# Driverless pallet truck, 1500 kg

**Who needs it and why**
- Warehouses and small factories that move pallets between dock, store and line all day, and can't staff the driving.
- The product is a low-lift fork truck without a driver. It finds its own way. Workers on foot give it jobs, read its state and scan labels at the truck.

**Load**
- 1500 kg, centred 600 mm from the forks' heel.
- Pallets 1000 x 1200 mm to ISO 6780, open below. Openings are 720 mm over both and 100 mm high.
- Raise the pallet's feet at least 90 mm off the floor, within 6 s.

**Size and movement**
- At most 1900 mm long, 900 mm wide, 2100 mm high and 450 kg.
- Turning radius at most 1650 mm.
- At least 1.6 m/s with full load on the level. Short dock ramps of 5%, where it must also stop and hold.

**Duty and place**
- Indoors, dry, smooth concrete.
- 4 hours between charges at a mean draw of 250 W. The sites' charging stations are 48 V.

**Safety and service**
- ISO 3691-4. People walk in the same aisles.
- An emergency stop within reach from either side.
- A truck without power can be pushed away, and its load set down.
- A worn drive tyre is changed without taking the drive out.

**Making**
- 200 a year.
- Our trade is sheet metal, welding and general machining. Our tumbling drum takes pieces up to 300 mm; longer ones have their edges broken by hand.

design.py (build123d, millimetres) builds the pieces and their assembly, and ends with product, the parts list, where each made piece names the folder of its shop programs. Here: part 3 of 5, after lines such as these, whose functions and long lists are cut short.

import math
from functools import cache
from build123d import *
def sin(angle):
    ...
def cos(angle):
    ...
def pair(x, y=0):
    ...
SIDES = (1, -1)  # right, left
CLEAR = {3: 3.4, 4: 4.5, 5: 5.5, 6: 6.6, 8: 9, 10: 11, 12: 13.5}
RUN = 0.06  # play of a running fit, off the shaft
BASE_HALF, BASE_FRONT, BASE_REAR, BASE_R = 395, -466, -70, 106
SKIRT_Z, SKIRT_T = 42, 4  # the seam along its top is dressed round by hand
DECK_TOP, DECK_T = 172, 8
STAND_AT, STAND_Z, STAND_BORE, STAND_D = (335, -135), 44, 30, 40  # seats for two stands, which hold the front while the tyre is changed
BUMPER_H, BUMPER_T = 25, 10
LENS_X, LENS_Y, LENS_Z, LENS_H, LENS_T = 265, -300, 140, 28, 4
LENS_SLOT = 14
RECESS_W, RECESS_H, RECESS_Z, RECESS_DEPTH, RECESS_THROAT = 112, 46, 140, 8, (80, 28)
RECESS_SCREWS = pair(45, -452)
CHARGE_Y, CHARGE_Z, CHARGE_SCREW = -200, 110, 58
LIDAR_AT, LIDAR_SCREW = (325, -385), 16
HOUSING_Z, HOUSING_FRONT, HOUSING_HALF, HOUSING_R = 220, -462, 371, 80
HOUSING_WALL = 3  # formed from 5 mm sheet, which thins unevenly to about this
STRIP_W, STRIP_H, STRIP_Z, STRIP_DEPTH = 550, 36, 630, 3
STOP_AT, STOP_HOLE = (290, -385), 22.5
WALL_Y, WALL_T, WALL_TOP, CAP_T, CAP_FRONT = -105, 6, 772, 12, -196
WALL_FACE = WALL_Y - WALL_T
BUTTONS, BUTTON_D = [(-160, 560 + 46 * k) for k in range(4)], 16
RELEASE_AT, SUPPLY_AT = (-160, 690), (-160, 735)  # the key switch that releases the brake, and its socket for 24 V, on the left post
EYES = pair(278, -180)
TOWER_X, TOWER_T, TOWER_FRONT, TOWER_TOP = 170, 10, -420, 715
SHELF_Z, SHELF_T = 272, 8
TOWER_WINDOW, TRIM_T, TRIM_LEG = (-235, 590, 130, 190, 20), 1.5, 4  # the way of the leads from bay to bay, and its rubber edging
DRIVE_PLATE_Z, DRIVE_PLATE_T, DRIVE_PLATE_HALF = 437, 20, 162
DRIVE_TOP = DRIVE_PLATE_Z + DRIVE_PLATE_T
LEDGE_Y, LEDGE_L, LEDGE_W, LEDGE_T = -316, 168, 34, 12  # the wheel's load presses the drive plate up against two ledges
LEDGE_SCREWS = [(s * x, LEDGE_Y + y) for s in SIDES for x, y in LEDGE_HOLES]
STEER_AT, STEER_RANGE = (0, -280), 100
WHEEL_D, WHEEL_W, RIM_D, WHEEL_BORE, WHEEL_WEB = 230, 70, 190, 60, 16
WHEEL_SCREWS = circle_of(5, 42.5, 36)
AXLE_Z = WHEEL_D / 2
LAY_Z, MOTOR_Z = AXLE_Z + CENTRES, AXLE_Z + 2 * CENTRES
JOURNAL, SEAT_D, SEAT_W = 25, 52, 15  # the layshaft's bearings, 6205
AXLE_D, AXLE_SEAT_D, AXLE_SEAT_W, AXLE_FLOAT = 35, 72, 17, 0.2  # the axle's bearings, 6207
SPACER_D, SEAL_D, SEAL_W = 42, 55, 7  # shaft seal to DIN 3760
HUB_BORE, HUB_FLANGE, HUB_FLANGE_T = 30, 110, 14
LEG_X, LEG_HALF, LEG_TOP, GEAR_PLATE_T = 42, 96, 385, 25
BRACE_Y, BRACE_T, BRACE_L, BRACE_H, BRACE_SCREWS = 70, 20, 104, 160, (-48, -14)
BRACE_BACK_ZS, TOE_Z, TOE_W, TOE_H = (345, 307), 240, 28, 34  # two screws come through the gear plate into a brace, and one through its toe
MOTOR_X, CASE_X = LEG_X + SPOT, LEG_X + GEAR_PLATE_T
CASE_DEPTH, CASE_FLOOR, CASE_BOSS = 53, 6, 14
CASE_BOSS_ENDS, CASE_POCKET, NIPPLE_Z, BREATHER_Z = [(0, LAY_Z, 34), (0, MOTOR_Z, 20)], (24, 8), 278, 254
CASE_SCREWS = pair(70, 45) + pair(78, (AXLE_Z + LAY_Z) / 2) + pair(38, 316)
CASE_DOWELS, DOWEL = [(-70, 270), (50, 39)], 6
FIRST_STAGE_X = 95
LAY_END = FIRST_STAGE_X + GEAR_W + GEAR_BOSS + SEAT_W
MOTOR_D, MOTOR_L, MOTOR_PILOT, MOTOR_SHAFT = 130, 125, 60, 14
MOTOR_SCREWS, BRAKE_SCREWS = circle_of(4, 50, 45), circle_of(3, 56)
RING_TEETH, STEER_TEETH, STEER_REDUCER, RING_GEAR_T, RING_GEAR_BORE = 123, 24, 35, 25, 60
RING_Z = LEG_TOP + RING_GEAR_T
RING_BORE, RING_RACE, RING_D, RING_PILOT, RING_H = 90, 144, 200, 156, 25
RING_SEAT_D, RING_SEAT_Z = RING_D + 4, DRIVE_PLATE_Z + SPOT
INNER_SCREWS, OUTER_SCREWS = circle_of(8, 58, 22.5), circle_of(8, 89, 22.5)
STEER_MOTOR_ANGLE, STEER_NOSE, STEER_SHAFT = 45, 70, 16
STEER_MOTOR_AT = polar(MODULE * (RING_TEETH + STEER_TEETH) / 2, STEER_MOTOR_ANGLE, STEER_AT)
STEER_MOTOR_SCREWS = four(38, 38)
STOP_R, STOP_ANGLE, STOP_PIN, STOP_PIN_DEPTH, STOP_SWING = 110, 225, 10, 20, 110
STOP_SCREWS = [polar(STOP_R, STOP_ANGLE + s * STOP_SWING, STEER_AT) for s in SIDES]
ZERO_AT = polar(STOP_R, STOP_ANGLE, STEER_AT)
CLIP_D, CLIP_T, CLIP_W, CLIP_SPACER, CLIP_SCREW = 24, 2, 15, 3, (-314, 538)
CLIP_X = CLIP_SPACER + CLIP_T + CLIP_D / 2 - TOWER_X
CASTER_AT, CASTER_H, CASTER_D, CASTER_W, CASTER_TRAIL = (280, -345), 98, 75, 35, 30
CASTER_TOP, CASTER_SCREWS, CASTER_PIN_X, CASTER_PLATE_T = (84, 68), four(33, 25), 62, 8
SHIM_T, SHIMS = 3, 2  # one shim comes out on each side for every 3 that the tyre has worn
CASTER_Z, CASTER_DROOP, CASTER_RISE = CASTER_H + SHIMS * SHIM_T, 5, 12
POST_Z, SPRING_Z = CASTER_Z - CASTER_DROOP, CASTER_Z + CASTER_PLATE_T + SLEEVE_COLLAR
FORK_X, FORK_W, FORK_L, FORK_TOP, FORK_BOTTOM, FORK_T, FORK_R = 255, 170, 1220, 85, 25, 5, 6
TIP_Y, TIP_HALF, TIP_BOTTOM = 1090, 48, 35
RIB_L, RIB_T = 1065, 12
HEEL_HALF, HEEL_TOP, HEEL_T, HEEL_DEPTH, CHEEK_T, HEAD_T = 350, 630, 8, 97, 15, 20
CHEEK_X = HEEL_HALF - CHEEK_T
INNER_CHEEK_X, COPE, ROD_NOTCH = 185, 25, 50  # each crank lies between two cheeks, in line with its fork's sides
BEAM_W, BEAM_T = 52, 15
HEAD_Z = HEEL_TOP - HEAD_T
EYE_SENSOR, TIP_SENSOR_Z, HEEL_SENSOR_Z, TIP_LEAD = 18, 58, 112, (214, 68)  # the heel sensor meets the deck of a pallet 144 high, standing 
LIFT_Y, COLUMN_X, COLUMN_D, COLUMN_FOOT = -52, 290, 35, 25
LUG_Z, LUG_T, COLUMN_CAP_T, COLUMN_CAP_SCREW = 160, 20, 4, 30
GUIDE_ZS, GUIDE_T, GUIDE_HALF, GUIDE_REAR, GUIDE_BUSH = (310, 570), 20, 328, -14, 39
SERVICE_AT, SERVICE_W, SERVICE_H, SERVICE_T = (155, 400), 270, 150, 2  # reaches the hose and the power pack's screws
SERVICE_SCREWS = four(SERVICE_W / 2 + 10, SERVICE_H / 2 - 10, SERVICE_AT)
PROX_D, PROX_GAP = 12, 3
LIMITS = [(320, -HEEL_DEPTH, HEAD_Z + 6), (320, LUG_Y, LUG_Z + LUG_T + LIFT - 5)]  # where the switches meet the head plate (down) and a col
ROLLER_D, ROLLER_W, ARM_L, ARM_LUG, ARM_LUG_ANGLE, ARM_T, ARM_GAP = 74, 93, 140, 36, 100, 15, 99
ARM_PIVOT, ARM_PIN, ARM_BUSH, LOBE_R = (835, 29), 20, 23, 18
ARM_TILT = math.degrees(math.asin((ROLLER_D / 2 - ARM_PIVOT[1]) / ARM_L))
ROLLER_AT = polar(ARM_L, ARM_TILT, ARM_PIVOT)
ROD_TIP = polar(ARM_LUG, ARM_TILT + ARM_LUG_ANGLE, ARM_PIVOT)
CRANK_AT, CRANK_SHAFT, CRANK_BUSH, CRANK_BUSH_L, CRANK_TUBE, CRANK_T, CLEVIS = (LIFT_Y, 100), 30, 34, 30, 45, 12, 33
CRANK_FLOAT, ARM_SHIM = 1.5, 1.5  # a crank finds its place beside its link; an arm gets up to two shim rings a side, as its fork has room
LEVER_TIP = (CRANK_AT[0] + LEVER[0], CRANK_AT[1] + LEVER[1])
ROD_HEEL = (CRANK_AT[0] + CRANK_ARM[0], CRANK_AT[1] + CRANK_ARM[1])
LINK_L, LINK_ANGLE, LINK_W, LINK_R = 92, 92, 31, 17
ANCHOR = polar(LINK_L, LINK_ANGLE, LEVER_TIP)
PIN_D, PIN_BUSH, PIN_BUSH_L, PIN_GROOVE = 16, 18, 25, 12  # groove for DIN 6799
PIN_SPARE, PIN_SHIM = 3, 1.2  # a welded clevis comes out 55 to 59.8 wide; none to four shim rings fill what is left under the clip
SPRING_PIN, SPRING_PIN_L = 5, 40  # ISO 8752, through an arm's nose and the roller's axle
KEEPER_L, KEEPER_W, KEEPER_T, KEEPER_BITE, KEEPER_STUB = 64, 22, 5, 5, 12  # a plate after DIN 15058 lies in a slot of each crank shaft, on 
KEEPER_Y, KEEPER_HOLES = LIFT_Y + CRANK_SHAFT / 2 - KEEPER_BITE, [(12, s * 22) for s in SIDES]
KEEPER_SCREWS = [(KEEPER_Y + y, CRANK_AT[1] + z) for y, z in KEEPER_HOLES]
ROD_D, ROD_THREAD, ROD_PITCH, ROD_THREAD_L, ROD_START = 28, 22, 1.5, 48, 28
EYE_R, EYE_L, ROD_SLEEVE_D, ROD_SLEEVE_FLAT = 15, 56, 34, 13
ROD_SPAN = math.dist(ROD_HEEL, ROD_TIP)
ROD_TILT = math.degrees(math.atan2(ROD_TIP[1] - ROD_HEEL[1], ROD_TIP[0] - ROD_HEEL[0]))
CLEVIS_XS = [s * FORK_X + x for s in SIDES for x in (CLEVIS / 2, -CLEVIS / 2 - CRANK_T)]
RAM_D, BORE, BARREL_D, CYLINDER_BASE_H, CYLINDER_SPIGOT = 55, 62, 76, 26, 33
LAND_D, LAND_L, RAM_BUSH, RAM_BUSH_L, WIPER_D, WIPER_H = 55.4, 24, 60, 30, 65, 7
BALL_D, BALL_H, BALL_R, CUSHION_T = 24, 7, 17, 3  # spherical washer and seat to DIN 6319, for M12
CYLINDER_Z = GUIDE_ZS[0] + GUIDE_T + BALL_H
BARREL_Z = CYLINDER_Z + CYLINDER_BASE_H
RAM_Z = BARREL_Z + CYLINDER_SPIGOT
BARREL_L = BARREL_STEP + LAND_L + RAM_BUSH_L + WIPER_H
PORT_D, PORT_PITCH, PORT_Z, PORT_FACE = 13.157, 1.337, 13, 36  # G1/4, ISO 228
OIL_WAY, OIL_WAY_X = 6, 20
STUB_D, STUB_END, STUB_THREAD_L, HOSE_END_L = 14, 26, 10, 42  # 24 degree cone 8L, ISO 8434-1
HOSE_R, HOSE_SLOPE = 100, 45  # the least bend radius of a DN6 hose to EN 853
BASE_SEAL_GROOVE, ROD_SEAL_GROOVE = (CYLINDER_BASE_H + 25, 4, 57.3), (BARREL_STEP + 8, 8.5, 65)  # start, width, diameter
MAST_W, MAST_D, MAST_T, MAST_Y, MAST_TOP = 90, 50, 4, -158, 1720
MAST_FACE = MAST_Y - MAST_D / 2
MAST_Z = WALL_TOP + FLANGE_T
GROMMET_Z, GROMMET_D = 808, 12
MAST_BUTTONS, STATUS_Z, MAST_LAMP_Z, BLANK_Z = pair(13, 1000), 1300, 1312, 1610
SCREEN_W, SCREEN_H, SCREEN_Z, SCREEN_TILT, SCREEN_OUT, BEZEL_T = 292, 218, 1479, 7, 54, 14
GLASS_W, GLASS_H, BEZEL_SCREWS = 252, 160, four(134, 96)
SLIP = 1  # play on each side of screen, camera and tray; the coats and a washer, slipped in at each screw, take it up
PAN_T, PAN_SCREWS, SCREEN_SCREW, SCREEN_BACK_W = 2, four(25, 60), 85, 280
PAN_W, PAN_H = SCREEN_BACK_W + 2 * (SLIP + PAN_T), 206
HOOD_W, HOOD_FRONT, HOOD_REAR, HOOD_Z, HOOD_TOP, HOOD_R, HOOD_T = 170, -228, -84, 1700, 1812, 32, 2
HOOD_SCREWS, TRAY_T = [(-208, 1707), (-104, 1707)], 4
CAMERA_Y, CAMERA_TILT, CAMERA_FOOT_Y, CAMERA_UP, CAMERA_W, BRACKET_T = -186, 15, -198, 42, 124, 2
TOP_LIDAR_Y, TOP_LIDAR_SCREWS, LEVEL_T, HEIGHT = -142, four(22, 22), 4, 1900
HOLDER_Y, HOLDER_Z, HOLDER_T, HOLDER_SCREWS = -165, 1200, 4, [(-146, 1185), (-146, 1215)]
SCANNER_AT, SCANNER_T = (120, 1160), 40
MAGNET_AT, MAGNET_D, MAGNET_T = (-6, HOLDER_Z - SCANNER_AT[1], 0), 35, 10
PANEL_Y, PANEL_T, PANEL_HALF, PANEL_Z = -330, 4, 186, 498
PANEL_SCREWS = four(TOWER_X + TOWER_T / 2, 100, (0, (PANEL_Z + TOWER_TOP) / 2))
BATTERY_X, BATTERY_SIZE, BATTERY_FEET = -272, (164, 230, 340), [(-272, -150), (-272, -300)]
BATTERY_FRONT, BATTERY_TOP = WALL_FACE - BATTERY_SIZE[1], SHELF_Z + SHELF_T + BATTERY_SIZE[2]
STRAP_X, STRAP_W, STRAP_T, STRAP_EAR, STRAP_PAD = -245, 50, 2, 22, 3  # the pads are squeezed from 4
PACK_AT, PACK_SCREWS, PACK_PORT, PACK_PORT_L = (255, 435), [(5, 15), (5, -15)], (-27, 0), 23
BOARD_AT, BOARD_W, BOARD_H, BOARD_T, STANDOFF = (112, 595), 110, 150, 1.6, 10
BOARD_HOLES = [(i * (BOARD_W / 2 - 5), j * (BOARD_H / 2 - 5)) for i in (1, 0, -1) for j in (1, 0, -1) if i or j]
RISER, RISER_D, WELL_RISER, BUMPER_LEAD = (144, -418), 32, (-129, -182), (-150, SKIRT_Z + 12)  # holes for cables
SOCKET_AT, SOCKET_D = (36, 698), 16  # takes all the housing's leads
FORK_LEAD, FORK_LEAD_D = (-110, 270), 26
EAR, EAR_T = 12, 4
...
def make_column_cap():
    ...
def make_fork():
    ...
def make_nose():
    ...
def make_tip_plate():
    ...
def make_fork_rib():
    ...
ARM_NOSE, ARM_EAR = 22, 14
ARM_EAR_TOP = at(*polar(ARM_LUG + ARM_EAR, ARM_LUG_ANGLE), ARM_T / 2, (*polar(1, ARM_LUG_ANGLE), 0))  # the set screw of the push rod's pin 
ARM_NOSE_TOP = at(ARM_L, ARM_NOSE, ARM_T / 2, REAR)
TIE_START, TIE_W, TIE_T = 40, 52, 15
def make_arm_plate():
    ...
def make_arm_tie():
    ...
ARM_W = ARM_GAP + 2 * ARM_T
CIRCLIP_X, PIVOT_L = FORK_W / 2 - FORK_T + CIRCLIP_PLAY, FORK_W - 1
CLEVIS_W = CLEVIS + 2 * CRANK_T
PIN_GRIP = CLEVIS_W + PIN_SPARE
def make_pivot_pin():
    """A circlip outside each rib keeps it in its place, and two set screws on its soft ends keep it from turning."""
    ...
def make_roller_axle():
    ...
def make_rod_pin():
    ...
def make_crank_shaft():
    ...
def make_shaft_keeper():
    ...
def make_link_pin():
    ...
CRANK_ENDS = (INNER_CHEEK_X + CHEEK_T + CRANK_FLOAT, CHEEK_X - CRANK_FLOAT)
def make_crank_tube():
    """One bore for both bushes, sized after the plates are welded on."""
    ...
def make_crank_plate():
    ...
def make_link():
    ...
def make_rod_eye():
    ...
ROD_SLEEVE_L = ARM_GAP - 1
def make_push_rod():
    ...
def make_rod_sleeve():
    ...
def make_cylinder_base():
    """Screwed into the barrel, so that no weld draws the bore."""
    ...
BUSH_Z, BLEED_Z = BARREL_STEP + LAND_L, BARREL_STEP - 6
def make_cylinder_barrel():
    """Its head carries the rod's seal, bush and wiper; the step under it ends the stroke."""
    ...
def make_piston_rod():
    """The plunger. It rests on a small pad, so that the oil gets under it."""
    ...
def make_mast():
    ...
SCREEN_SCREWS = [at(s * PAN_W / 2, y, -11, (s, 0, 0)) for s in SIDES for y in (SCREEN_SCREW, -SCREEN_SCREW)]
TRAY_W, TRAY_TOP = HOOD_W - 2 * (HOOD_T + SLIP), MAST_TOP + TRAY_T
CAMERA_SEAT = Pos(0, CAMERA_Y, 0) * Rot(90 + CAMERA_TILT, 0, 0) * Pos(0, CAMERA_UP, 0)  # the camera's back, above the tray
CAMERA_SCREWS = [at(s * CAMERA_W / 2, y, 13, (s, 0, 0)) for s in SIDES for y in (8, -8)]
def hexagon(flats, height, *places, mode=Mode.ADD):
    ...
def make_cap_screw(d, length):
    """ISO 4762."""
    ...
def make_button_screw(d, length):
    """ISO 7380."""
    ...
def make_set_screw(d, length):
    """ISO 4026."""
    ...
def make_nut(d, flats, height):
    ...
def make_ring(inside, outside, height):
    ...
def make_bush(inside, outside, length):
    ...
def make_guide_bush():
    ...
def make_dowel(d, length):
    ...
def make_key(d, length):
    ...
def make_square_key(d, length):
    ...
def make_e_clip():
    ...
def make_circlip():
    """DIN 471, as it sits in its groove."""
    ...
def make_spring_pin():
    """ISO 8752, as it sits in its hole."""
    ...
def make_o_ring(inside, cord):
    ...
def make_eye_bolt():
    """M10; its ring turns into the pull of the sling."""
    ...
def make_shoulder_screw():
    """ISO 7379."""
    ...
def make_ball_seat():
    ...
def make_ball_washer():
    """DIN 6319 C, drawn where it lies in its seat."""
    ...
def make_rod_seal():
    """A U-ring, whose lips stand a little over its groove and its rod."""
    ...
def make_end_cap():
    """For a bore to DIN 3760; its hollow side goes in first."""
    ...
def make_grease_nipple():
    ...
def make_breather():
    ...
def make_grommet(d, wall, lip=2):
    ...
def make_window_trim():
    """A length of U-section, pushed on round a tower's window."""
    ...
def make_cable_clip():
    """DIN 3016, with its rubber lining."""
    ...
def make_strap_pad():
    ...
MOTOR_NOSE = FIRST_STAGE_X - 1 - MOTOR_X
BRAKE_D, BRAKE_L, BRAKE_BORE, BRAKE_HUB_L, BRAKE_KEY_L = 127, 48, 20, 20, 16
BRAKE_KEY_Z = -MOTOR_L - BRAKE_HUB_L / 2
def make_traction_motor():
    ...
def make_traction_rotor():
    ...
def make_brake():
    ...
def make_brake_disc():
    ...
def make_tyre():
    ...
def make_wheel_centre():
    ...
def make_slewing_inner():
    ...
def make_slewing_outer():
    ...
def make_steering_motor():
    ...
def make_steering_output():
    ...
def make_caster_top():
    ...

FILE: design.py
def make_caster_fork():
    axle = CASTER_D / 2 - CASTER_H
    with BuildPart() as part:
        rod(64, 9, (0, 0, -19.1))
        for x in (CASTER_W / 2 + 0.5, -CASTER_W / 2 - 5.5):
            with BuildSketch(Plane.YZ.offset(x)):
                add(outline((-22, -18), (22, -18), (CASTER_TRAIL + 20, axle - 16, 12), (CASTER_TRAIL - 20, axle - 16, 12)))
            extrude(amount=5)
        rod(20, CASTER_W + 2, at(-CASTER_W / 2 - 1, CASTER_TRAIL, axle, RIGHT))
        bore(20.1, 7.2, (0, 0, -10))
    return part.part


def make_caster_wheel():
    return turned(tube(20.1, CASTER_D, CASTER_W, 2))


ROLLER_SEAT, ROLLER_SEAT_W = 47, 14  # bearing 6204


def make_load_roller():
    seat = ROLLER_SEAT - 0.02  # N7
    return turned([(seat, 0), *bar(ROLLER_D, ROLLER_W, 2)[1:-1], (seat, ROLLER_W), (seat, ROLLER_W - ROLLER_SEAT_W),
                   (40, ROLLER_W - ROLLER_SEAT_W), (40, ROLLER_SEAT_W), (seat, ROLLER_SEAT_W)])


def make_power_pack():
    with BuildPart() as part:
        block(100, 50, 100, 2, (0, 0, 0))
        with Locations(at(0, 25, 52, REAR)):
            add(turned([(0, 0), (90, 0), (90, 150), (84, 152), (84, 176), (76, 180), (0, 180)]))
        with Locations(at(0, -25, 52, FORE)):
            add(turned([(0, 0), (94, 0), (94, 100), (78, 110), (0, 110)]))
        rod(8, 12, *(at(x, 205, 70, REAR) for x in (-18, 18)))
        rod(34, 42, (22, 0, 100))  # the lowering valve's coil
        rod(8, 6, (22, 0, 142))
        rod(20, 10, (22, 0, 148))  # its knob for lowering by hand
        hexagon(19, 16, (-25, 0, 100))
        rod(22, 14, (0, -50, 96))
        rod(22, 28, at(50, 20, 70, RIGHT))
        hexagon(19, PACK_PORT_L, at(*PACK_PORT, 0, DOWN))
        bore(PORT_D, 13, at(*PACK_PORT, -PACK_PORT_L, DOWN))
        bore(8, 17, *(at(*p, 0, DOWN) for p in PACK_SCREWS))
    return part.part


def make_hose_union():
    with BuildPart() as part:
        add(turned([(OIL_WAY, -11), (PORT_D, -11), (PORT_D, 0), (19, 0), (19, 4), (STUB_D, 4), (STUB_D, STUB_END), (OIL_WAY, STUB_END)]))
        add(make_nut(10, 19, 9).moved(Pos(0, 0, 4)))
    return part.part


ELBOW_L = LIFT_Y - WALL_FACE - PACK_PORT_L
ELBOW_ARM = at(0, 0, ELBOW_L, RIGHT)


def make_hose_elbow():
    with BuildPart() as part:
        add(turned([(0, -11), (PORT_D, -11), (PORT_D, 0), (19, 0), (19, 2), (STUB_D, 2), (STUB_D, ELBOW_L), (0, ELBOW_L)]))
        hexagon(19, 7, (0, 0, 2))
        block(17, 17, 20, 3, (0, 0, ELBOW_L - 11))
        rod(STUB_D, STUB_END, ELBOW_ARM)
        bore(OIL_WAY, ELBOW_L + 14, (0, 0, ELBOW_L + 3))
        rod(OIL_WAY, STUB_END, ELBOW_ARM, mode=Mode.SUBTRACT)
    return part.part


def make_hose_end():
    with BuildPart() as part:
        hexagon(17, 14, (0, 0, 0))
        add(turned([(0, 14), (11, 14), (11, 17), (17, 17), (17, HOSE_END_L), (0, HOSE_END_L)]))
        rod(STUB_D, STUB_THREAD_L, (0, 0, 0), mode=Mode.SUBTRACT)
        rod(OIL_WAY, HOSE_END_L, (0, 0, 0), mode=Mode.SUBTRACT)
    return part.part


SOCKET_L, PLUG_L = 13, 44


def make_housing_socket():
    return turned([(0, -14), (SOCKET_D - 2, -14), (SOCKET_D - 2, -6), (SOCKET_D, -6), (SOCKET_D, 0), (20, 0), (20, 3), (SOCKET_D, 3), (SOCKET_D, SOCKET_L), (0, SOCKET_L)])


def make_housing_plug():
    return turned([(SOCKET_D, 5), (21, 5), (21, 18), (18, 19), (18, PLUG_L - 6), (14, PLUG_L), (0, PLUG_L), (0, SOCKET_L), (SOCKET_D, SOCKET_L)])


def make_battery():
    width, depth, height = BATTERY_SIZE
    with BuildPart() as part:
        block(width, depth, height, 0, (0, 0, 0))
        fillet(part.edges().filter_by(Axis.Z) + part.edges().group_by(Axis.Z)[-1], 6)
        block(24, 120, 22, 8, (-30, 20, height - 22), mode=Mode.SUBTRACT)
        block(36, 40, 18, 3, (-30, -80, height))
        rod(20, 4, *((x - BATTERY_X, y - WALL_FACE + depth / 2, -4) for x, y in BATTERY_FEET))
    return part.part


def make_unit(name):
    """An electrical unit on two ears, with a row of terminals along its upper and lower edge."""
    width, height, depth = UNITS[name][1]
    with BuildPart() as part:
        block(width, height, depth - 10, 3, (0, 0, 0))
        block(24, height + 2 * EAR, EAR_T, 4, (0, 0, 0))
        block(width - 10, 12, 10, 1, *((0, s * (height / 2 - 9), depth - 10) for s in SIDES))
        if width > 60:
            block(2, height - 44, 8, 0, *((x, 0, depth - 10) for x in range(8 - width // 2, width // 2 - 4, 9)))
        bore(CLEAR[4], EAR_T, *((0, s * (height + EAR) / 2, EAR_T) for s in SIDES))
    return part.part


def make_charge_block():
    with BuildPart() as part:
        block(2 * CHARGE_SCREW + 20, 50, 10, 6, (0, 0, 0))
        block(40, 30, 3, 3, *((*p, 7) for p in pair(25)), mode=Mode.SUBTRACT)
        bore(CLEAR[4], 10, *((*p, 10) for p in pair(CHARGE_SCREW)))
        bore(9, 5, *((*p, 10) for p in pair(CHARGE_SCREW)))
    return part.part


def make_charge_contact():
    with BuildPart() as part:
        block(40, 30, 4, 3, (0, 0, 0))
    return part.part


def make_bumper():
    line = [(*c[:2], *(r + SKIRT_T for r in c[2:])) for c in reversed(base_line())]
    with BuildPart() as part:
        with BuildSketch():
            add(folded(line, BUMPER_T))
        extrude(amount=BUMPER_H - 8)
        with BuildSketch():
            add(folded(line, BUMPER_T - 4))
        extrude(amount=BUMPER_H)
    return part.part


def make_corner_leds():
    with BuildPart() as part:
        with BuildSketch():
            add(folded(corner_line(10, -3), 3))
        extrude(amount=LENS_SLOT / 2 - 1, both=True)
    return part.part


def make_front_leds():
    with BuildPart() as part:
        block(STRIP_W - 6, STRIP_H - 6, 1, 6, (0, 0, 0))
    return part.part


def make_lamp(width, height, depth):
    with BuildPart() as part:
        block(width, height, depth, 5, (0, 0, 0))
        fillet(part.edges().group_by(Axis.Z)[-1], depth / 2 - 0.5)
    return part.part


def make_corner_lidar():
    slot = HOUSING_Z - SHELF_Z
    with BuildPart() as part:
        add(turned([(0, 0), (56, 0), (56, slot - 4), (52, slot - 6), (40, DECK_TOP + 8 - SHELF_Z), (36, DECK_TOP + 5 - SHELF_Z), (0, DECK_TOP + 5 - SHELF_Z)]))
        bore(4, 10, *((0, s * LIDAR_SCREW, 0) for s in SIDES))
    return part.part


TOP_LIDAR_H = 42


def make_top_lidar():
    with BuildPart() as part:
        block(56, 56, TOP_LIDAR_H, 6, (0, 0, 0))
        block(68, 68, 5, 6, (0, 0, TOP_LIDAR_H - 12))
        chamfer(part.edges().group_by(Axis.Z)[-1], 5)
        rod(14, 16, at(28, 0, 15, RIGHT))
        hexagon(16, 6, at(44, 0, 15, RIGHT))
        bore(4, 9, *(at(*p, 0, DOWN) for p in TOP_LIDAR_SCREWS))
    return part.part


def make_top_lidar_window():
    height = HEIGHT - HOOD_TOP - LEVEL_T - TOP_LIDAR_H
    return turned([(0, 0), (40, 0), (35, height - 3), (31, height), (0, height)])


def make_head_camera():
    with BuildPart() as part:
        block(CAMERA_W, 29, 26, 3, (0, 0, 0))
        bore(13, 1.5, (-46, 0, 26), (46, 0, 26), (-14, 0, 26), (14, 0, 26))
        bore(4, 8, *CAMERA_SCREWS)
    return part.part

BASE_CAMERA_Y, BASE_CAMERA_D = BASE_FRONT + RECESS_DEPTH, 20


def make_base_camera():
    top = DECK_TOP - DECK_T - RECESS_Z
    with BuildPart() as part:
        block(110, 2 * top, BASE_CAMERA_D, 3, (0, 0, -BASE_CAMERA_D))
        bore(22, 2, *((*p, 0) for p in pair(22)))
        bore(4, 10, *(at(x, top, BASE_CAMERA_Y - y, REAR) for x, y in RECESS_SCREWS))
    return part.part


def make_antenna():
    return turned([(0, -TRAY_T - 3), (6, -TRAY_T - 3), (6, 0), (14, 0), (14, 10), (12, 12), (11, 40), (8, 43), (0, 43)])


def make_touchscreen():
    with BuildPart() as part:
        block(SCREEN_W, SCREEN_H, BEZEL_T, 14, (0, 0, 0))
        fillet(part.edges().group_by(Axis.Z)[-1], 5)
        block(SCREEN_BACK_W, PAN_H - 20, 22, 4, (0, 0, -22))
        block(GLASS_W, GLASS_H, 4, 3, (0, 4, BEZEL_T - 4), mode=Mode.SUBTRACT)
        block(20, 7, 1, 3, *((x, -92, BEZEL_T) for x in range(-90, 91, 45)))
        bore(4, 9, *(p * Pos(0, 0, -PAN_T - SLIP) for p in SCREEN_SCREWS))
        bore(3, 8, *((*p, BEZEL_T) for p in BEZEL_SCREWS))
    return part.part


def make_screen_glass():
    with BuildPart() as part:
        block(GLASS_W - 2.4, GLASS_H - 2.4, 2, 3, (0, 0, 0))
    return part.part


def make_stop_guard():
    with BuildPart() as part:
        add(turned([(STOP_HOLE, 0), (72, 0), (70, 8), (58, 27), (50, 27), (46, 3), (STOP_HOLE, 3)]))
        with BuildSketch(Plane.YZ):
            add(outline(*mirrored([(13, 11, 5), (26, 30)])))
        extrude(amount=40, both=True, mode=Mode.SUBTRACT)
    return part.part


def make_stop_button():
    """For a 22.5 hole to IEC 60947-5-1."""
    return turned([(0, -48), (21, -48), (21, -16), (22, -16), (22, 3), (29, 3), (29, 10), (22, 10), (22, 16), (38, 18), (38, 24), (30, 28), (0, 29)])


def make_push_button():
    return turned([(0, -26), (BUTTON_D - 2, -26), (BUTTON_D - 2, -10), (BUTTON_D, -10), (BUTTON_D, 0), (19, 0), (17, 2), (13, 2), (13, 1.2), (12, 1.2), (12, 2.5), (0, 2.5)])


def make_key_switch():
    with BuildPart() as part:
        add(turned([(0, -34), (BUTTON_D - 2, -34), (BUTTON_D - 2, -10), (BUTTON_D, -10), (BUTTON_D, 0), (20, 0), (19, 3), (13, 3), (13, 4), (0, 4)]))
        block(1.8, 7, 12, 0, (0, 0, -8), mode=Mode.SUBTRACT)
    return part.part


def make_supply_socket():
    """With its cap on."""
    return turned([(0, -20), (BUTTON_D - 2, -20), (BUTTON_D - 2, -10), (BUTTON_D, -10), (BUTTON_D, 0), (20, 0), (20, 3), (18, 3), (18, 9), (16, 10), (0, 10)])


def make_sensor(d, length):
    return turned([(0, -length), (d - 3, -length), (d, 3 - length), (d, -0.5), (d - 1, 0), (0, 0)])


def scanner_slab(corners, inset, edge):
    with BuildPart() as part:
        with BuildSketch(Plane.XY.offset(inset)):
            add(outline(*corners))
        extrude(amount=SCANNER_T - 2 * inset)
        fillet(part.edges().group_by(Axis.Z)[-1], edge)
    return part.part


def make_scanner():
    with BuildPart() as part:
        add(scanner_slab([(-42, 96, 6), (-60, 24, 6), (-14, 12), (16, 2), (34, 84)], 0, 4))
        with BuildSketch(Plane.XZ.offset(-20)):
            with Locations((0, SCANNER_T / 2)):
                Ellipse(21, 17)
        with BuildSketch(Plane.XZ.offset(86)):
            with Locations((4, SCANNER_T / 2)):
                Ellipse(18, 15)
        loft()
        bore(9, 2, (-32, 42, SCANNER_T))
        rod(MAGNET_D + 0.1, MAGNET_T, MAGNET_AT, mode=Mode.SUBTRACT)
        add(make_scanner_nose(), mode=Mode.SUBTRACT)
    return part.part


def make_scanner_nose():
    with BuildPart() as part:
        add(scanner_slab([(34, 84), (16, 2), (40, -2, 5), (58, 81, 5)], 0, 4))
        bore(8, 1.5, (40, 56, SCANNER_T), (33, 24, SCANNER_T))
    return part.part


def make_scanner_guard():
    with BuildPart() as part:
        add(scanner_slab([(-36, -86, 4), (-36, -104, 6), (26, -104, 6), (26, -86, 4)], 2, 3))
        add(scanner_slab([(-68, 26, 8), (-68, -24, 10), (-36, -24, 10), (-32, 17)], 4, 4))
        with BuildSketch(Plane.XY.offset(12)):
            add(folded([(-62, -20), (-58, -62, 50), (-34, -94)], 7))
        extrude(amount=SCANNER_T - 24)
        add(make_scanner(), mode=Mode.SUBTRACT)
    return part.part


# ---------------------------------------------------------------- assembly

COUNT = {}


def put(name, shape, *places):
    COUNT[name] = len(places)
    return [place * shape for place in places]


def every(*names):
    return [f"{name}-{k + 1}" for name in names for k in range(COUNT[name])]


def half(side, *names):
    """The copies on the right (0) or on the left (1)."""
    return [copy for name in names for copy in every(name)[side * COUNT[name] // 2:(side + 1) * COUNT[name] // 2]]


if __name__ == "__main__":
    HERE, SY = Location(), STEER_AT[1]
    FORKS = [s * FORK_X for s in SIDES]
    SHELF_TOP = SHELF_Z + SHELF_T
    AXLE_AT, LAY_AT, MOTOR_AT = at(0, SY, AXLE_Z, RIGHT), at(LAY_START, SY, LAY_Z, RIGHT), at(MOTOR_X, SY, MOTOR_Z, RIGHT)
    BRAKE_AT, WHEEL_AT = at(MOTOR_X - MOTOR_L, SY, MOTOR_Z, LEFT), AXLE_AT * Pos(0, 0, -WHEEL_W / 2)
    AXLE_BEARINGS = [AXLE_AT * Pos(0, 0, x) for x in (CARRIER_X, CASE_X - AXLE_SEAT_W)]
    LAY_BEARINGS = [at(x, SY, LAY_Z, RIGHT) for x in (LAY_START, LAY_END - SEAT_W)]
    CASE_TOP = CASE_X + CASE_DEPTH + CASE_FLOOR + CASE_BOSS
    MESH = 360 / STEER_TEETH * (STEER_MOTOR_ANGLE * RING_TEETH / 360 % 1 + 0.5)
    STEER_PINION_AT = Pos(*STEER_MOTOR_AT, RING_Z - PINION_W) * Rot(0, 0, STEER_MOTOR_ANGLE + 180 + MESH)
    PINION_KEYS = [MOTOR_AT * key_place(MOTOR_SHAFT, MOTOR_NOSE + PINION_W / 2), STEER_PINION_AT * key_place(STEER_SHAFT, PINION_W / 2)]
    PINION_ENDS = [MOTOR_AT * Pos(0, 0, MOTOR_NOSE + PINION_W), STEER_PINION_AT * at(0, 0, 0, DOWN)]
    CASTERS = [Pos(s * CASTER_AT[0], CASTER_AT[1], CASTER_H) for s in SIDES]
    ARMS = [across(x, *ARM_PIVOT) * Rot(0, 0, ARM_TILT) for x in FORKS]
    ARM_SIDES = [arm * Pos(0, 0, z) for arm in ARMS for z in (ARM_GAP / 2, -ARM_W / 2)]
    RODS = [across(x, *ROD_HEEL) * Rot(0, 0, ROD_TILT) for x in FORKS]
    ROLLER_BEARINGS = [at(x + dx, *ROLLER_AT, RIGHT) for x in FORKS for dx in (ROLLER_W / 2 - ROLLER_SEAT_W, -ROLLER_W / 2)]
    RIB_XS = [x + dx for x in FORKS for dx in (FORK_W / 2 - FORK_T - RIB_T, FORK_T - FORK_W / 2)]
    PINS = [at(s * FORK_X + way * s * CLEVIS_W / 2, *p, (-way * s, 0, 0), clip) for s in SIDES
            for p, way, clip in ((ANCHOR, 1, REAR), (LEVER_TIP, 1, UP), (ROD_HEEL, -1, UP))]
    BARREL_AT, BALLS = Pos(0, LIFT_Y, BARREL_Z), [Pos(0, LIFT_Y, CYLINDER_Z - BALL_H), at(0, LIFT_Y, HEAD_Z, DOWN)]
    CUSHIONS = [at(0, LIFT_Y, GUIDE_ZS[0], DOWN), Pos(0, LIFT_Y, HEEL_TOP)]
    UNION = at(PORT_FACE, LIFT_Y, CYLINDER_Z + PORT_Z, RIGHT)
    ELBOW = at(PACK_AT[0] + PACK_PORT[0], WALL_FACE + PACK_PORT_L, PACK_AT[1], REAR, (-cos(HOSE_SLOPE), 0, -sin(HOSE_SLOPE)))
    HOSE_ENDS = [p * Pos(0, 0, STUB_END - STUB_THREAD_L) for p in (UNION, ELBOW * ELBOW_ARM)]
    PROXES = [*(at(x, y - PROX_GAP, z, REAR) for x, y, z in LIMITS), at(*ZERO_AT, LEG_TOP + 47, DOWN)]
    EYE_SENSORS = [*(at(x, FORK_L, TIP_SENSOR_Z, REAR) for x in FORKS), at(0, 0, HEEL_SENSOR_Z, REAR)]
    UNIT_AT = {name: facing(PANEL_Y - PANEL_T, *UNITS[name][0]) for name in ("traction drive", "steering drive")}
    UNIT_AT |= {name: facing(WALL_FACE, *UNITS[name][0]) for name in ("computer", "converter", "safety controller", "main fuse")}
    UNIT_AT |= {name: Pos(*UNITS[name][0], SHELF_TOP) for name in ("main contactor", "pump contactor", "fuse", "precharge resistor")}
    BOARD, SOCKET = facing(PANEL_Y - STANDOFF, *BOARD_AT), facing(PANEL_Y - PANEL_T, *SOCKET_AT)
    RELEASE, SUPPLY = (on_side(-1, *p, HOUSING_WALL) for p in (RELEASE_AT, SUPPLY_AT))
    CLIP_FOOT = at(-TOWER_X, *CLIP_SCREW, RIGHT)
    CHARGER = at(-BASE_HALF, CHARGE_Y, CHARGE_Z, LEFT, FORE)
    PAN = facing(MAST_FACE, 0, SCREEN_Z)
    CAMERA = Pos(0, 0, TRAY_TOP) * CAMERA_SEAT
    SCANNER = facing(HOLDER_Y, *SCANNER_AT)
    CORNERS = [Pos(0, 0, LENS_Z), Pos(0, 0, LENS_Z) * Rot(0, 180, 0)]
    STRIP = STRIP_PLANE.offset(-STRIP_DEPTH).location

    assembly = Compound(children=[
        # chassis weldment
        *put("Deck", make_deck(), Pos(0, 0, DECK_TOP - DECK_T)),  # Deck
        *put("Skirt", make_skirt(), facing(BASE_FRONT + SKIRT_T)),  # Skirt
        *put("Right skirt", make_right_skirt(), Pos(0, 0, SKIRT_Z)),  # Right skirt
        *put("Left skirt", make_left_skirt(), Pos(0, 0, SKIRT_Z)),  # Left skirt
        *put("Shroud", make_shroud(), Pos(0, 0, DECK_TOP)),  # Shroud
        *put("Bulkhead", make_bulkhead(), facing(WALL_Y)),  # Bulkhead
        *put("Right post", make_right_post(), post_place(1)),  # Right post
        *put("Left post", make_left_post(), post_place(-1)),  # Left post
        *put("Cap", make_cap(), Pos(0, 0, WALL_TOP - CAP_T)),  # Cap
        *put("Cap fin", make_cap_fin(), facing(CAP_FRONT + WALL_T), Rot(0, 0, 180) * facing(-CAP_FRONT)),  # Cap fin
        *put("Tower", make_tower(), across(TOWER_X), across(-TOWER_X - TOWER_T)),  # Tower
        *put("Ledge", make_ledge(), *(Pos(0, LEDGE_Y, DRIVE_TOP) * Rot(0, 0, turn) for turn in (0, 180))),  # Ledge
        *put("Pump shelf", make_pump_shelf(), Pos(0, 0, SHELF_Z)),  # Pump shelf
        *put("Battery shelf", make_battery_shelf(), Pos(0, 0, SHELF_Z)),  # Battery shelf
        *put("Link lug", make_link_lug(), *(across(x) for x in CLEVIS_XS)),  # Link lug
        *put("Lower guide", make_lower_guide(), Pos(0, 0, GUIDE_ZS[0])),  # Lower guide
        *put("Upper guide", make_upper_guide(), Pos(0, 0, GUIDE_ZS[1])),  # Upper guide
        *put("Gusset", make_gusset(), across(TOWER_X), across(-TOWER_X - TOWER_T)),  # Gusset
        *put("Caster post", make_caster_post(), *(Pos(*p, POST_Z) for p in CASTER_PINS)),  # Caster post
        *put("Stand seat", make_stand_seat(), *(Pos(*p, STAND_Z) for p in pair(*STAND_AT))),  # Stand seat
        *put("Guide bush", make_guide_bush(), *(Pos(s * COLUMN_X, LIFT_Y, z + GUIDE_T) for z in GUIDE_ZS for s in SIDES)),  # Guide bush
        *put("Wall grommet", make_grommet(FORK_LEAD_D, WALL_T), facing(WALL_FACE, *FORK_LEAD)),  # Wall grommet
        *put("Plate grommet", make_grommet(FORK_LEAD_D, DRIVE_PLATE_T), Pos(*WELL_RISER, DRIVE_TOP)),  # Plate grommet
        *put("Riser grommet", make_grommet(RISER_D, DECK_T), *(Pos(*p, DECK_TOP) for p in pair(*RISER))),  # Riser grommet
        *put("Window trim", make_window_trim(), *(across(x, *TOWER_WINDOW[:2]) for x in (TOWER_X, -TOWER_X - TOWER_T))),  # Window trim
        *put("Eye bolt", make_eye_bolt(), *(Pos(*p, WALL_TOP) for p in EYES)),  # Eye bolt
        # drive
        *put("Drive plate", make_drive_plate(), Pos(0, 0, DRIVE_PLATE_Z)),  # Drive plate
        *put("Ledge screw", make_cap_screw(10, 30), *(Pos(*p, DRIVE_TOP + LEDGE_T) for p in LEDGE_SCREWS)),  # Ledge screw
        *put("Gear plate", make_gear_plate(), across(LEG_X, SY)),  # Gear plate
        *put("Leg brace", make_leg_brace(), facing(SY + BRACE_Y + BRACE_T), facing(SY - BRACE_Y)),  # Leg brace
        *put("Brace screw", make_cap_screw(10, 40), *(at(CASE_X, SY + y, z, RIGHT) for y, z in BRACE_BACK_HOLES),
             *(at(LEG_X - TOE_W, SY + y, z, LEFT) for y, z in TOE_HOLES)),  # Brace screw
        *put("Gear case", make_gear_case(), across(CASE_X, SY)),  # Gear case
        *put("Case screw", make_cap_screw(6, 65), *(at(CASE_X + CASE_DEPTH + CASE_FLOOR - CAP_BORE_6[1], SY + y, z, RIGHT) for y, z in CASE_SCREWS)),  # Case screw
        *put("Case dowel", make_dowel(DOWEL, 24), *(at(CASE_X - 12, SY + y, z, RIGHT) for y, z in CASE_DOWELS)),  # Case dowel
        *put("Grease nipple", make_grease_nipple(), at(CASE_TOP, SY, NIPPLE_Z, RIGHT)),  # Grease nipple
        *put("Breather", make_breather(), at(CASE_TOP, SY, BREATHER_Z, RIGHT)),  # Breather
        *put("Traction motor", make_traction_motor(), MOTOR_AT),  # Traction motor
        *put("Traction rotor", make_traction_rotor(), MOTOR_AT),  # Traction rotor
        *put("Motor screw", make_cap_screw(8, 30), *(at(CASE_X - CAP_BORE_8[1], SY + y, z, RIGHT) for y, z in MOTOR_HOLES)),  # Motor screw
        *put("Brake", make_brake(), BRAKE_AT),  # Brake
        *put("Brake disc", make_brake_disc(), BRAKE_AT),  # Brake disc
        *put("Brake key", make_key(BRAKE_BORE, BRAKE_KEY_L), MOTOR_AT * key_place(BRAKE_BORE, BRAKE_KEY_Z)),  # Brake key
        *put("Brake screw", make_cap_screw(6, 60), *(BRAKE_AT * Pos(*p, BRAKE_L) for p in BRAKE_SCREWS)),  # Brake screw
        *put("Motor pinion", make_motor_pinion(), MOTOR_AT * Pos(0, 0, MOTOR_NOSE)),  # Motor pinion
        *put("Pinion key", make_key(MOTOR_SHAFT, PINION_KEY_L), *PINION_KEYS),  # Pinion key
        *put("Layshaft", make_layshaft(), LAY_AT),  # Layshaft
        *put("Gear", make_gear(), at(FIRST_STAGE_X, SY, LAY_Z, RIGHT)),  # Gear
        *put("Gear key", make_key(JOURNAL, GEAR_KEY_L), LAY_AT * key_place(JOURNAL, LAY_KEY)),  # Gear key
        *put("Drive bearing inner", make_ring(JOURNAL, 33.6, SEAT_W), *LAY_BEARINGS),  # Drive bearing inner
        *put("Drive bearing outer", make_ring(34.2, SEAT_D, SEAT_W), *LAY_BEARINGS),  # Drive bearing outer
        *put("End cap", make_end_cap(), at(LEG_X, SY, LAY_Z, RIGHT)),  # End cap
        *put("Hub carrier", make_hub_carrier(), AXLE_AT),  # Hub carrier
        *put("Carrier screw", make_cap_screw(8, 30), *(at(CASE_X - CAP_BORE_8[1], SY + y, z, RIGHT) for y, z in CARRIER_HOLES)),  # Carrier screw
        *put("Axle bearing inner", make_ring(AXLE_D, 47, AXLE_SEAT_W), *AXLE_BEARINGS),  # Axle bearing inner
        *put("Axle bearing outer", make_ring(47.6, AXLE_SEAT_D, AXLE_SEAT_W), *AXLE_BEARINGS),  # Axle bearing outer
        *put("Axle seal", make_ring(SPACER_D, SEAL_D, SEAL_W), AXLE_AT * Pos(0, 0, SHOULDERS[1] - SEAL_W - 1)),  # Axle seal
        *put("Axle", make_axle(), AXLE_AT),  # Axle
        *put("Axle spacer", make_axle_spacer(), AXLE_AT * Pos(0, 0, SHOULDERS[0])),  # Axle spacer
        *put("Axle gear", make_axle_gear(), at(AXLE_END, SY, AXLE_Z, LEFT)),  # Axle gear
        *put("Axle key", make_square_key(HUB_BORE, GEAR_KEY_L), *(AXLE_AT * key_place(HUB_BORE, AXLE_KEY_X, s) for s in SIDES)),  # Axle key
        *put("Axle washer", make_ring(10.5, 40, 2.5), AXLE_AT * Pos(0, 0, AXLE_END)),  # Axle washer
        *put("Axle screw with thread lock", make_button_screw(10, 20), AXLE_AT * Pos(0, 0, AXLE_END + 2.5)),  # Axle screw with thread lock
        *put("Wheel centre", make_wheel_centre(), WHEEL_AT),  # Wheel centre
        *put("Tyre", make_tyre(), WHEEL_AT),  # Tyre
        *put("Wheel screw", make_cap_screw(10, 30), *(WHEEL_AT * at(*p, 0, DOWN) for p in WHEEL_SCREWS)),  # Wheel screw
        # steering
        *put("Steering gear", make_steering_gear(), Pos(0, SY, LEG_TOP)),  # Steering gear
        *put("Leg screw", make_cap_screw(10, 30), *(Pos(x, SY + y, RING_Z - CAP_BORE_10[1]) for x, y in LEG_HOLES)),  # Leg screw
        *put("Leg dowel", make_dowel(DOWEL, 24), *(Pos(x, SY + y, LEG_TOP - 12) for x, y in LEG_PINS)),  # Leg dowel
        *put("Slewing ring inner", make_slewing_inner(), Pos(0, SY, RING_Z)),  # Slewing ring inner
        *put("Slewing ring outer", make_slewing_outer(), Pos(0, SY, RING_SEAT_Z)),  # Slewing ring outer
        *put("Inner ring screw", make_cap_screw(8, 40), *(Pos(x, SY + y, RING_Z + RING_H) for x, y in INNER_SCREWS)),  # Inner ring screw
        *put("Outer ring screw", make_cap_screw(8, 40), *(Pos(x, SY + y, DRIVE_TOP) for x, y in OUTER_SCREWS)),  # Outer ring screw
        *put("Stop pin", make_dowel(STOP_PIN, 2 * STOP_PIN_DEPTH), Pos(*ZERO_AT, RING_Z - STOP_PIN_DEPTH)),  # Stop pin
        *put("Stop screw", make_cap_screw(12, 45), *(Pos(*p, DRIVE_TOP) for p in STOP_SCREWS)),  # Stop screw
        *put("Steering motor", make_steering_motor(), Pos(*STEER_MOTOR_AT, DRIVE_TOP)),  # Steering motor
        *put("Steering output", make_steering_output(), STEER_PINION_AT),  # Steering output
        *put("Steering pinion", make_steering_pinion(), STEER_PINION_AT),  # Steering pinion
        *put("Pinion washer", make_ring(CLEAR[5] - 0.2, 20, 1.5), *PINION_ENDS),  # Pinion washer
        *put("Pinion screw with thread lock", make_cap_screw(5, 12), *(p * Pos(0, 0, 1.5) for p in PINION_ENDS)),  # Pinion screw with thread lock
        *put("Gearbox screw", make_cap_screw(6, 25), *(Pos(*STEER_MOTOR_AT, DRIVE_TOP + 10) * Pos(*p) for p in STEER_MOTOR_SCREWS)),  # Gearbox screw
        *put("Clip spacer", make_ring(6.4, 12, CLIP_SPACER), CLIP_FOOT),  # Clip spacer
        *put("Cable clip", make_cable_clip(), Pos(CLIP_X, SY, CLIP_SCREW[1])),  # Cable clip
        *put("Clip screw", make_cap_screw(6, 12), CLIP_FOOT * Pos(0, 0, CLIP_SPACER + CLIP_T)),  # Clip screw
        # casters
        *put("Caster plate", make_caster_plate(), *(c * Pos(0, 0, SHIMS * SHIM_T) for c in CASTERS)),  # Caster plate
        *put("Caster shim", make_caster_shim(), *(c * Pos(0, 0, k * SHIM_T) for c in CASTERS for k in range(SHIMS))),  # Caster shim
        *put("Caster sleeve", make_caster_sleeve(), *(Pos(*p, CASTER_Z) for p in CASTER_PINS)),  # Caster sleeve
        *put("Caster spring", make_caster_spring(), *(Pos(*p, SPRING_Z) for p in CASTER_PINS)),  # Caster spring
        *put("Post washer", make_ring(10.5, 30, 2.5), *(at(*p, POST_Z, DOWN) for p in CASTER_PINS)),  # Post washer
        *put("Post screw with thread lock", make_button_screw(10, 20), *(at(*p, POST_Z - 2.5, DOWN) for p in CASTER_PINS)),  # Post screw with thread lock
        *put("Caster top", make_caster_top(), *CASTERS),  # Caster top
        *put("Caster fork", make_caster_fork(), *CASTERS),  # Caster fork
        *put("Caster wheel", make_caster_wheel(), *(c * at(-CASTER_W / 2, CASTER_TRAIL, CASTER_D / 2 - CASTER_H, RIGHT) for c in CASTERS)),  # Caster wheel
        *put("Caster screw with thread lock", make_cap_screw(6, 20), *(c * at(*p, -4, DOWN) for c in CASTERS for p in CASTER_SCREWS)),  # Caster screw with thread lock
        # cylinder and power pack
        *put("Cylinder base", make_cylinder_base(), Pos(0, LIFT_Y, CYLINDER_Z)),  # Cylinder base
        *put("Base seal", make_o_ring(57, 3), Pos(0, LIFT_Y, CYLINDER_Z + BASE_SEAL_GROOVE[0] + BASE_SEAL_GROOVE[1] / 2)),  # Base seal
        *put("Cylinder barrel", make_cylinder_barrel(), BARREL_AT),  # Cylinder barrel
        *put("Bleed plug", make_set_screw(8, 8), BARREL_AT * at(BORE / 2 + 8.5, 0, BLEED_Z, RIGHT)),  # Bleed plug
        *put("Rod seal", make_rod_seal(), BARREL_AT * Pos(0, 0, ROD_SEAL_GROOVE[0] + 0.25)),  # Rod seal
        *put("Rod bush", make_bush(RAM_D, RAM_BUSH, RAM_BUSH_L), BARREL_AT * Pos(0, 0, BUSH_Z)),  # Rod bush
        *put("Wiper", make_ring(RAM_D - 0.1, WIPER_D, WIPER_H), BARREL_AT * Pos(0, 0, BARREL_L - WIPER_H)),  # Wiper
        *put("Piston rod", make_piston_rod(), Pos(0, LIFT_Y, RAM_Z)),  # Piston rod
        *put("Ball seat", make_ball_seat(), *BALLS),  # Ball seat
        *put("Ball washer", make_ball_washer(), *BALLS),  # Ball washer
        *put("Cushion", make_ring(12.2, BALL_D, CUSHION_T + 0.5), *CUSHIONS),  # Cushion
        *put("Cylinder screw", make_shoulder_screw(), CUSHIONS[0] * Pos(0, 0, CUSHION_T)),  # Cylinder screw
        *put("Rod screw", make_shoulder_screw(), CUSHIONS[1] * Pos(0, 0, CUSHION_T)),  # Rod screw
        *put("Hose union", make_hose_union(), UNION),  # Hose union
        *put("Hose elbow", make_hose_elbow(), ELBOW),  # Hose elbow
        *put("Hose end", make_hose_end(), *HOSE_ENDS),  # Hose end
        *put("Power pack", make_power_pack(), facing(WALL_FACE, *PACK_AT)),  # Power pack
        *put("Pack screw", make_cap_screw(8, 20), *(at(PACK_AT[0] + x, WALL_Y, PACK_AT[1] + z, REAR) for x, z in PACK_SCREWS)),  # Pack screw
        # fork frame
        *put("Heel plate", make_heel_plate(), facing(0)),  # Heel plate
        *put("Cheek", make_cheek(), across(CHEEK_X), across(-HEEL_HALF)),  # Cheek
        *put("Inner cheek", make_inner_cheek(), across(INNER_CHEEK_X), across(-INNER_CHEEK_X - CHEEK_T)),  # Inner cheek
        *put("Heel beam", make_heel_beam(), Pos(0, -HEEL_T - BEAM_W / 2, FORK_BOTTOM + 10)),  # Heel beam
        *put("Head plate", make_head_plate(), Pos(0, 0, HEAD_Z)),  # Head plate
        *put("Column lug", make_column_lug(), Pos(0, 0, LUG_Z), Pos(0, 0, LUG_Z + LUG_T) * Rot(0, 180, 0)),  # Column lug
        *put("Fork", make_fork(), *(Pos(x, 0, 0) for x in FORKS)),  # Fork
        *put("Nose", make_nose(), *(Pos(x, 0, TIP_BOTTOM) for x in FORKS)),  # Nose
        *put("Tip plate", make_tip_plate(), *(Pos(x, 0, FORK_TOP - FORK_T) for x in FORKS)),  # Tip plate
        *put("Fork rib", make_fork_rib(), *(across(x) for x in RIB_XS)),  # Fork rib
        *put("Heel grommet", make_grommet(GROMMET_D, HEEL_T, 1), *(facing(-HEEL_T, *p) for p in pair(*TIP_LEAD))),  # Heel grommet
        *put("Column", make_column(), *(Pos(*p, LUG_Z) for p in pair(COLUMN_X, LIFT_Y))),  # Column
        *put("Column cap", make_column_cap(), *(Pos(*p, HEEL_TOP) for p in pair(COLUMN_X, LIFT_Y))),  # Column cap
        *put("Column screw", make_cap_screw(6, 20), *(Pos(*p, HEEL_TOP + COLUMN_CAP_T) for p in COLUMN_CAP_HOLES)),  # Column screw

        *put("Service cover", make_service_cover(), facing(SERVICE_T)),  # Service cover
        *put("Cover screw", make_button_screw(4, 10), *(at(x, SERVICE_T, z, REAR) for x, z in SERVICE_SCREWS)),  # Cover screw
        # linkage
        *put("Crank shaft", make_crank_shaft(), *(at(s * (INNER_CHEEK_X - KEEPER_STUB), *CRANK_AT, (s, 0, 0), REAR) for s in SIDES)),  # Crank shaft
        *put("Shaft keeper", make_shaft_keeper(), *(across(x, KEEPER_Y, CRANK_AT[1]) for x in (INNER_CHEEK_X - KEEPER_T, -INNER_CHEEK_X))),  # Shaft keeper
        *put("Keeper screw", make_cap_screw(6, 16), *(at(s * (INNER_CHEEK_X - KEEPER_T), *p, (-s, 0, 0)) for s in SIDES for p in KEEPER_SCREWS)),  # Keeper screw
        *put("Crank tube", make_crank_tube(), *(at(s * CRANK_ENDS[0], *CRANK_AT, (s, 0, 0)) for s in SIDES)),  # Crank tube
        *put("Crank plate", make_crank_plate(), *(across(x, *CRANK_AT) for x in CLEVIS_XS)),  # Crank plate
        *put("Crank bush", make_bush(CRANK_SHAFT, CRANK_BUSH, CRANK_BUSH_L),
             *(at(s * x, *CRANK_AT, (s, 0, 0)) for s in SIDES for x in (CRANK_ENDS[0], CRANK_ENDS[1] - CRANK_BUSH_L))),  # Crank bush
        *put("Link", make_link(), *(across(x - LINK_W / 2, *LEVER_TIP) * Rot(0, 0, LINK_ANGLE) for x in FORKS)),  # Link
        *put("Link bush", make_bush(PIN_D, PIN_BUSH, PIN_BUSH_L), *(at(x - PIN_BUSH_L / 2, *p, RIGHT) for x in FORKS for p in (ANCHOR, LEVER_TIP))),  # Link bush
        *put("Link pin", make_link_pin(), *PINS),  # Link pin
        *put("Pin shim", make_ring(PIN_D + 0.1, 22, PIN_SHIM), *(p * Pos(0, 0, CLEVIS_W + k * PIN_SHIM) for p in PINS for k in (0, 1))),  # Pin shim
        *put("E-clip", make_e_clip(), *(p * Pos(0, 0, PIN_GRIP) for p in PINS)),  # E-clip
        *put("Rod eye", make_rod_eye(), *(r * Pos(0, 0, -LINK_W / 2) for r in RODS)),  # Rod eye
        *put("Eye bush", make_bush(PIN_D, PIN_BUSH, PIN_BUSH_L), *(r * Pos(0, 0, -PIN_BUSH_L / 2) for r in RODS)),  # Eye bush
        *put("Rod nut", make_nut(ROD_THREAD, 32, 11), *(r * at(EYE_L, 0, 0, RIGHT) for r in RODS)),  # Rod nut
        *put("Push rod", make_push_rod(), *(r * at(ROD_START, 0, 0, RIGHT) for r in RODS)),  # Push rod
        *put("Rod sleeve", make_rod_sleeve(), *(r * Pos(ROD_SPAN, 0, -ROD_SLEEVE_L / 2) * Rot(0, 0, 180) for r in RODS)),  # Rod sleeve
        *put("Sleeve bush", make_bush(PIN_D, PIN_BUSH, PIN_BUSH_L), *(r * Pos(ROD_SPAN, 0, z) for r in RODS for z in (ROD_SLEEVE_L / 2 - PIN_BUSH_L, -ROD_SLEEVE_L / 2))),  # Sleeve bush
        *put("Rod pin", make_rod_pin(), *(at(x - ARM_W / 2, *ROD_TIP, RIGHT) for x in FORKS)),  # Rod pin
        *put("Pin set screw", make_set_screw(6, 6), *(a * ARM_EAR_TOP * Pos(0, 0, -RUN / 2) for a in ARM_SIDES)),  # Pin set screw
        *put("Arm plate", make_arm_plate(), *ARM_SIDES),  # Arm plate
        *put("Arm tie", make_arm_tie(), *(a * at(TIE_START + TIE_W / 2, -TIE_T / 2, 0, REAR) for a in ARMS)),  # Arm tie
        *put("Arm bush", make_bush(ARM_PIN, ARM_BUSH, ARM_T), *ARM_SIDES),  # Arm bush
        *put("Arm shim", make_ring(ARM_PIN + 0.1, 28, ARM_SHIM), *(at(x + s * (ARM_W / 2 + k * ARM_SHIM), *ARM_PIVOT, (s, 0, 0)) for x in FORKS for k in (0, 1) for s in SIDES)),  # Arm shim
        *put("Pivot pin", make_pivot_pin(), *(at(x - PIVOT_L / 2, *ARM_PIVOT, RIGHT) for x in FORKS)),  # Pivot pin
        *put("Circlip", make_circlip(), *(at(x + s * (CIRCLIP_X + 0.05), *ARM_PIVOT, (s, 0, 0)) for x in FORKS for s in SIDES)),  # Circlip
        *put("Pivot set screw", make_set_screw(6, 8), *(at(x + RIB_T / 2, ARM_PIVOT[0], ARM_PIVOT[1] - (ARM_PIN - RUN) / 2 - 8, DOWN) for x in RIB_XS)),  # Pivot set screw
        *put("Roller axle", make_roller_axle(), *(a * at(ARM_L, 0, -ARM_W / 2, UP, REAR) for a in ARMS)),  # Roller axle
        *put("Spring pin", make_spring_pin(), *(a * ARM_NOSE_TOP * Pos(0, 0, -ARM_NOSE - SPRING_PIN_L / 2) for a in ARM_SIDES[::2])),  # Spring pin
        *put("Load roller", make_load_roller(), *(at(x - ROLLER_W / 2, *ROLLER_AT, RIGHT) for x in FORKS)),  # Load roller
        *put("Roller bearing inner", make_ring(ARM_PIN, 28.6, ROLLER_SEAT_W), *ROLLER_BEARINGS),  # Roller bearing inner
        *put("Roller bearing outer", make_ring(29.1, ROLLER_SEAT, ROLLER_SEAT_W), *ROLLER_BEARINGS),  # Roller bearing outer
        *put("Roller shim", make_ring(ARM_PIN + 0.1, 28, 2), *(at(x + s * ROLLER_W / 2, *ROLLER_AT, (s, 0, 0)) for x in FORKS for s in SIDES)),  # Roller shim
        # electrics
        *put("Battery", make_battery(), Pos(BATTERY_X, WALL_FACE - BATTERY_SIZE[1] / 2, SHELF_TOP)),  # Battery
        *put("Battery strap", make_battery_strap(), across(STRAP_X - STRAP_W / 2, WALL_FACE, SHELF_TOP)),  # Battery strap
        *put("Strap pad", make_strap_pad(), Pos(STRAP_X, (WALL_FACE + BATTERY_FRONT) / 2, BATTERY_TOP), facing(BATTERY_FRONT, STRAP_X, (SHELF_TOP + BATTERY_TOP) / 2)),  # Strap pad
        *put("Strap screw", make_button_screw(6, 8), Pos(STRAP_X, BATTERY_FRONT - STRAP_EAR, SHELF_TOP + STRAP_T), at(STRAP_X, WALL_FACE - STRAP_T, BATTERY_TOP + STRAP_EAR, FORE)),  # Strap screw
        *put("Panel", make_panel(), facing(PANEL_Y)),  # Panel
        *put("Panel screw", make_cap_screw(5, 12), *(facing(PANEL_Y - PANEL_T, *p) for p in PANEL_SCREWS)),  # Panel screw
        *put("Traction drive", make_unit("traction drive"), UNIT_AT["traction drive"]),  # Traction drive
        *put("Steering drive", make_unit("steering drive"), UNIT_AT["steering drive"]),  # Steering drive
        *put("Computer", make_unit("computer"), UNIT_AT["computer"]),  # Computer
        *put("Converter", make_unit("converter"), UNIT_AT["converter"]),  # Converter
        *put("Safety controller", make_unit("safety controller"), UNIT_AT["safety controller"]),  # Safety controller
        *put("Contactor", make_unit("main contactor"), UNIT_AT["main contactor"], UNIT_AT["pump contactor"]),  # Contactor
        *put("Main fuse", make_unit("main fuse"), UNIT_AT["main fuse"]),  # Main fuse
        *put("Fuse", make_unit("fuse"), UNIT_AT["fuse"]),  # Fuse
        *put("Precharge resistor", make_unit("precharge resistor"), UNIT_AT["precharge resistor"]),  # Precharge resistor
        *put("Unit screw", make_cap_screw(4, 10), *(UNIT_AT[n] * Pos(0, s * (UNITS[n][1][1] + EAR) / 2, EAR_T) for n in UNITS for s in SIDES)),  # Unit screw
        *put("Standoff", make_ring(3, 4.2, STANDOFF), *(BOARD * Pos(*p, -STANDOFF) for p in BOARD_HOLES)),  # Standoff
        *put("IO board", make_io_board(), BOARD),  # IO board
        *put("Board screw", make_cap_screw(3, 8), *(BOARD * Pos(*p, BOARD_T) for p in BOARD_HOLES)),  # Board screw
        *put("Housing socket", make_housing_socket(), SOCKET),  # Housing socket
        *put("Housing plug", make_housing_plug(), SOCKET),  # Housing plug
        *put("Proximity switch", make_sensor(PROX_D, 45), *PROXES),  # Proximity switch
        *put("Switch nut", make_nut(PROX_D, 17, 4), *(facing(WALL_FACE, x, z) for x, _, z in LIMITS), Pos(*ZERO_AT, DRIVE_TOP)),  # Switch nut
        *put("Photo sensor", make_sensor(EYE_SENSOR, 40), *EYE_SENSORS),  # Photo sensor
        *put("Sensor nut", make_nut(EYE_SENSOR, 24, 4), *(facing(FORK_L - FORK_T, x, TIP_SENSOR_Z) for x in FORKS), facing(-HEEL_T, 0, HEEL_SENSOR_Z)),  # Sensor nut
        *put("Push button", make_push_button(), *(on_side(1, *p, HOUSING_WALL) for p in BUTTONS), *(facing(MAST_FACE, *p) for p in MAST_BUTTONS)),  # Push button
        *put("Release switch", make_key_switch(), RELEASE),  # Release switch
        *put("Supply socket", make_supply_socket(), SUPPLY),  # Supply socket
        *put("Corner lidar", make_corner_lidar(), *(Pos(*p, SHELF_Z) for p in pair(*LIDAR_AT))),  # Corner lidar
        *put("Corner lidar screw", make_cap_screw(4, 16), *(Pos(x, y + s * LIDAR_SCREW, SHELF_TOP) for x, y in pair(*LIDAR_AT) for s in SIDES)),  # Corner lidar screw
        *put("Base camera", make_base_camera(), facing(BASE_CAMERA_Y, 0, RECESS_Z)),  # Base camera
        *put("Camera mouth", make_camera_mouth(), facing(BASE_FRONT + MOUTH_DEPTH, 0, RECESS_Z)),  # Camera mouth
        *put("Base camera screw", make_button_screw(4, 16), *(Pos(*p, DECK_TOP) for p in RECESS_SCREWS)),  # Base camera screw
        *put("Charge block", make_charge_block(), CHARGER),  # Charge block
        *put("Charge contact", make_charge_contact(), *(CHARGER * Pos(*p, 7) for p in pair(25))),  # Charge contact
        *put("Charge screw", make_cap_screw(4, 10), *(CHARGER * Pos(*p, 5) for p in pair(CHARGE_SCREW))),  # Charge screw
        *put("Bumper", make_bumper(), Pos(0, 0, SKIRT_Z)),  # Bumper
        *put("Corner lens", make_corner_lens(), *CORNERS),  # Corner lens
        *put("Corner LED strip", make_corner_leds(), *CORNERS),  # Corner LED strip
        # mast
        *put("Mast", make_mast(), Pos(0, MAST_Y, MAST_Z)),  # Mast
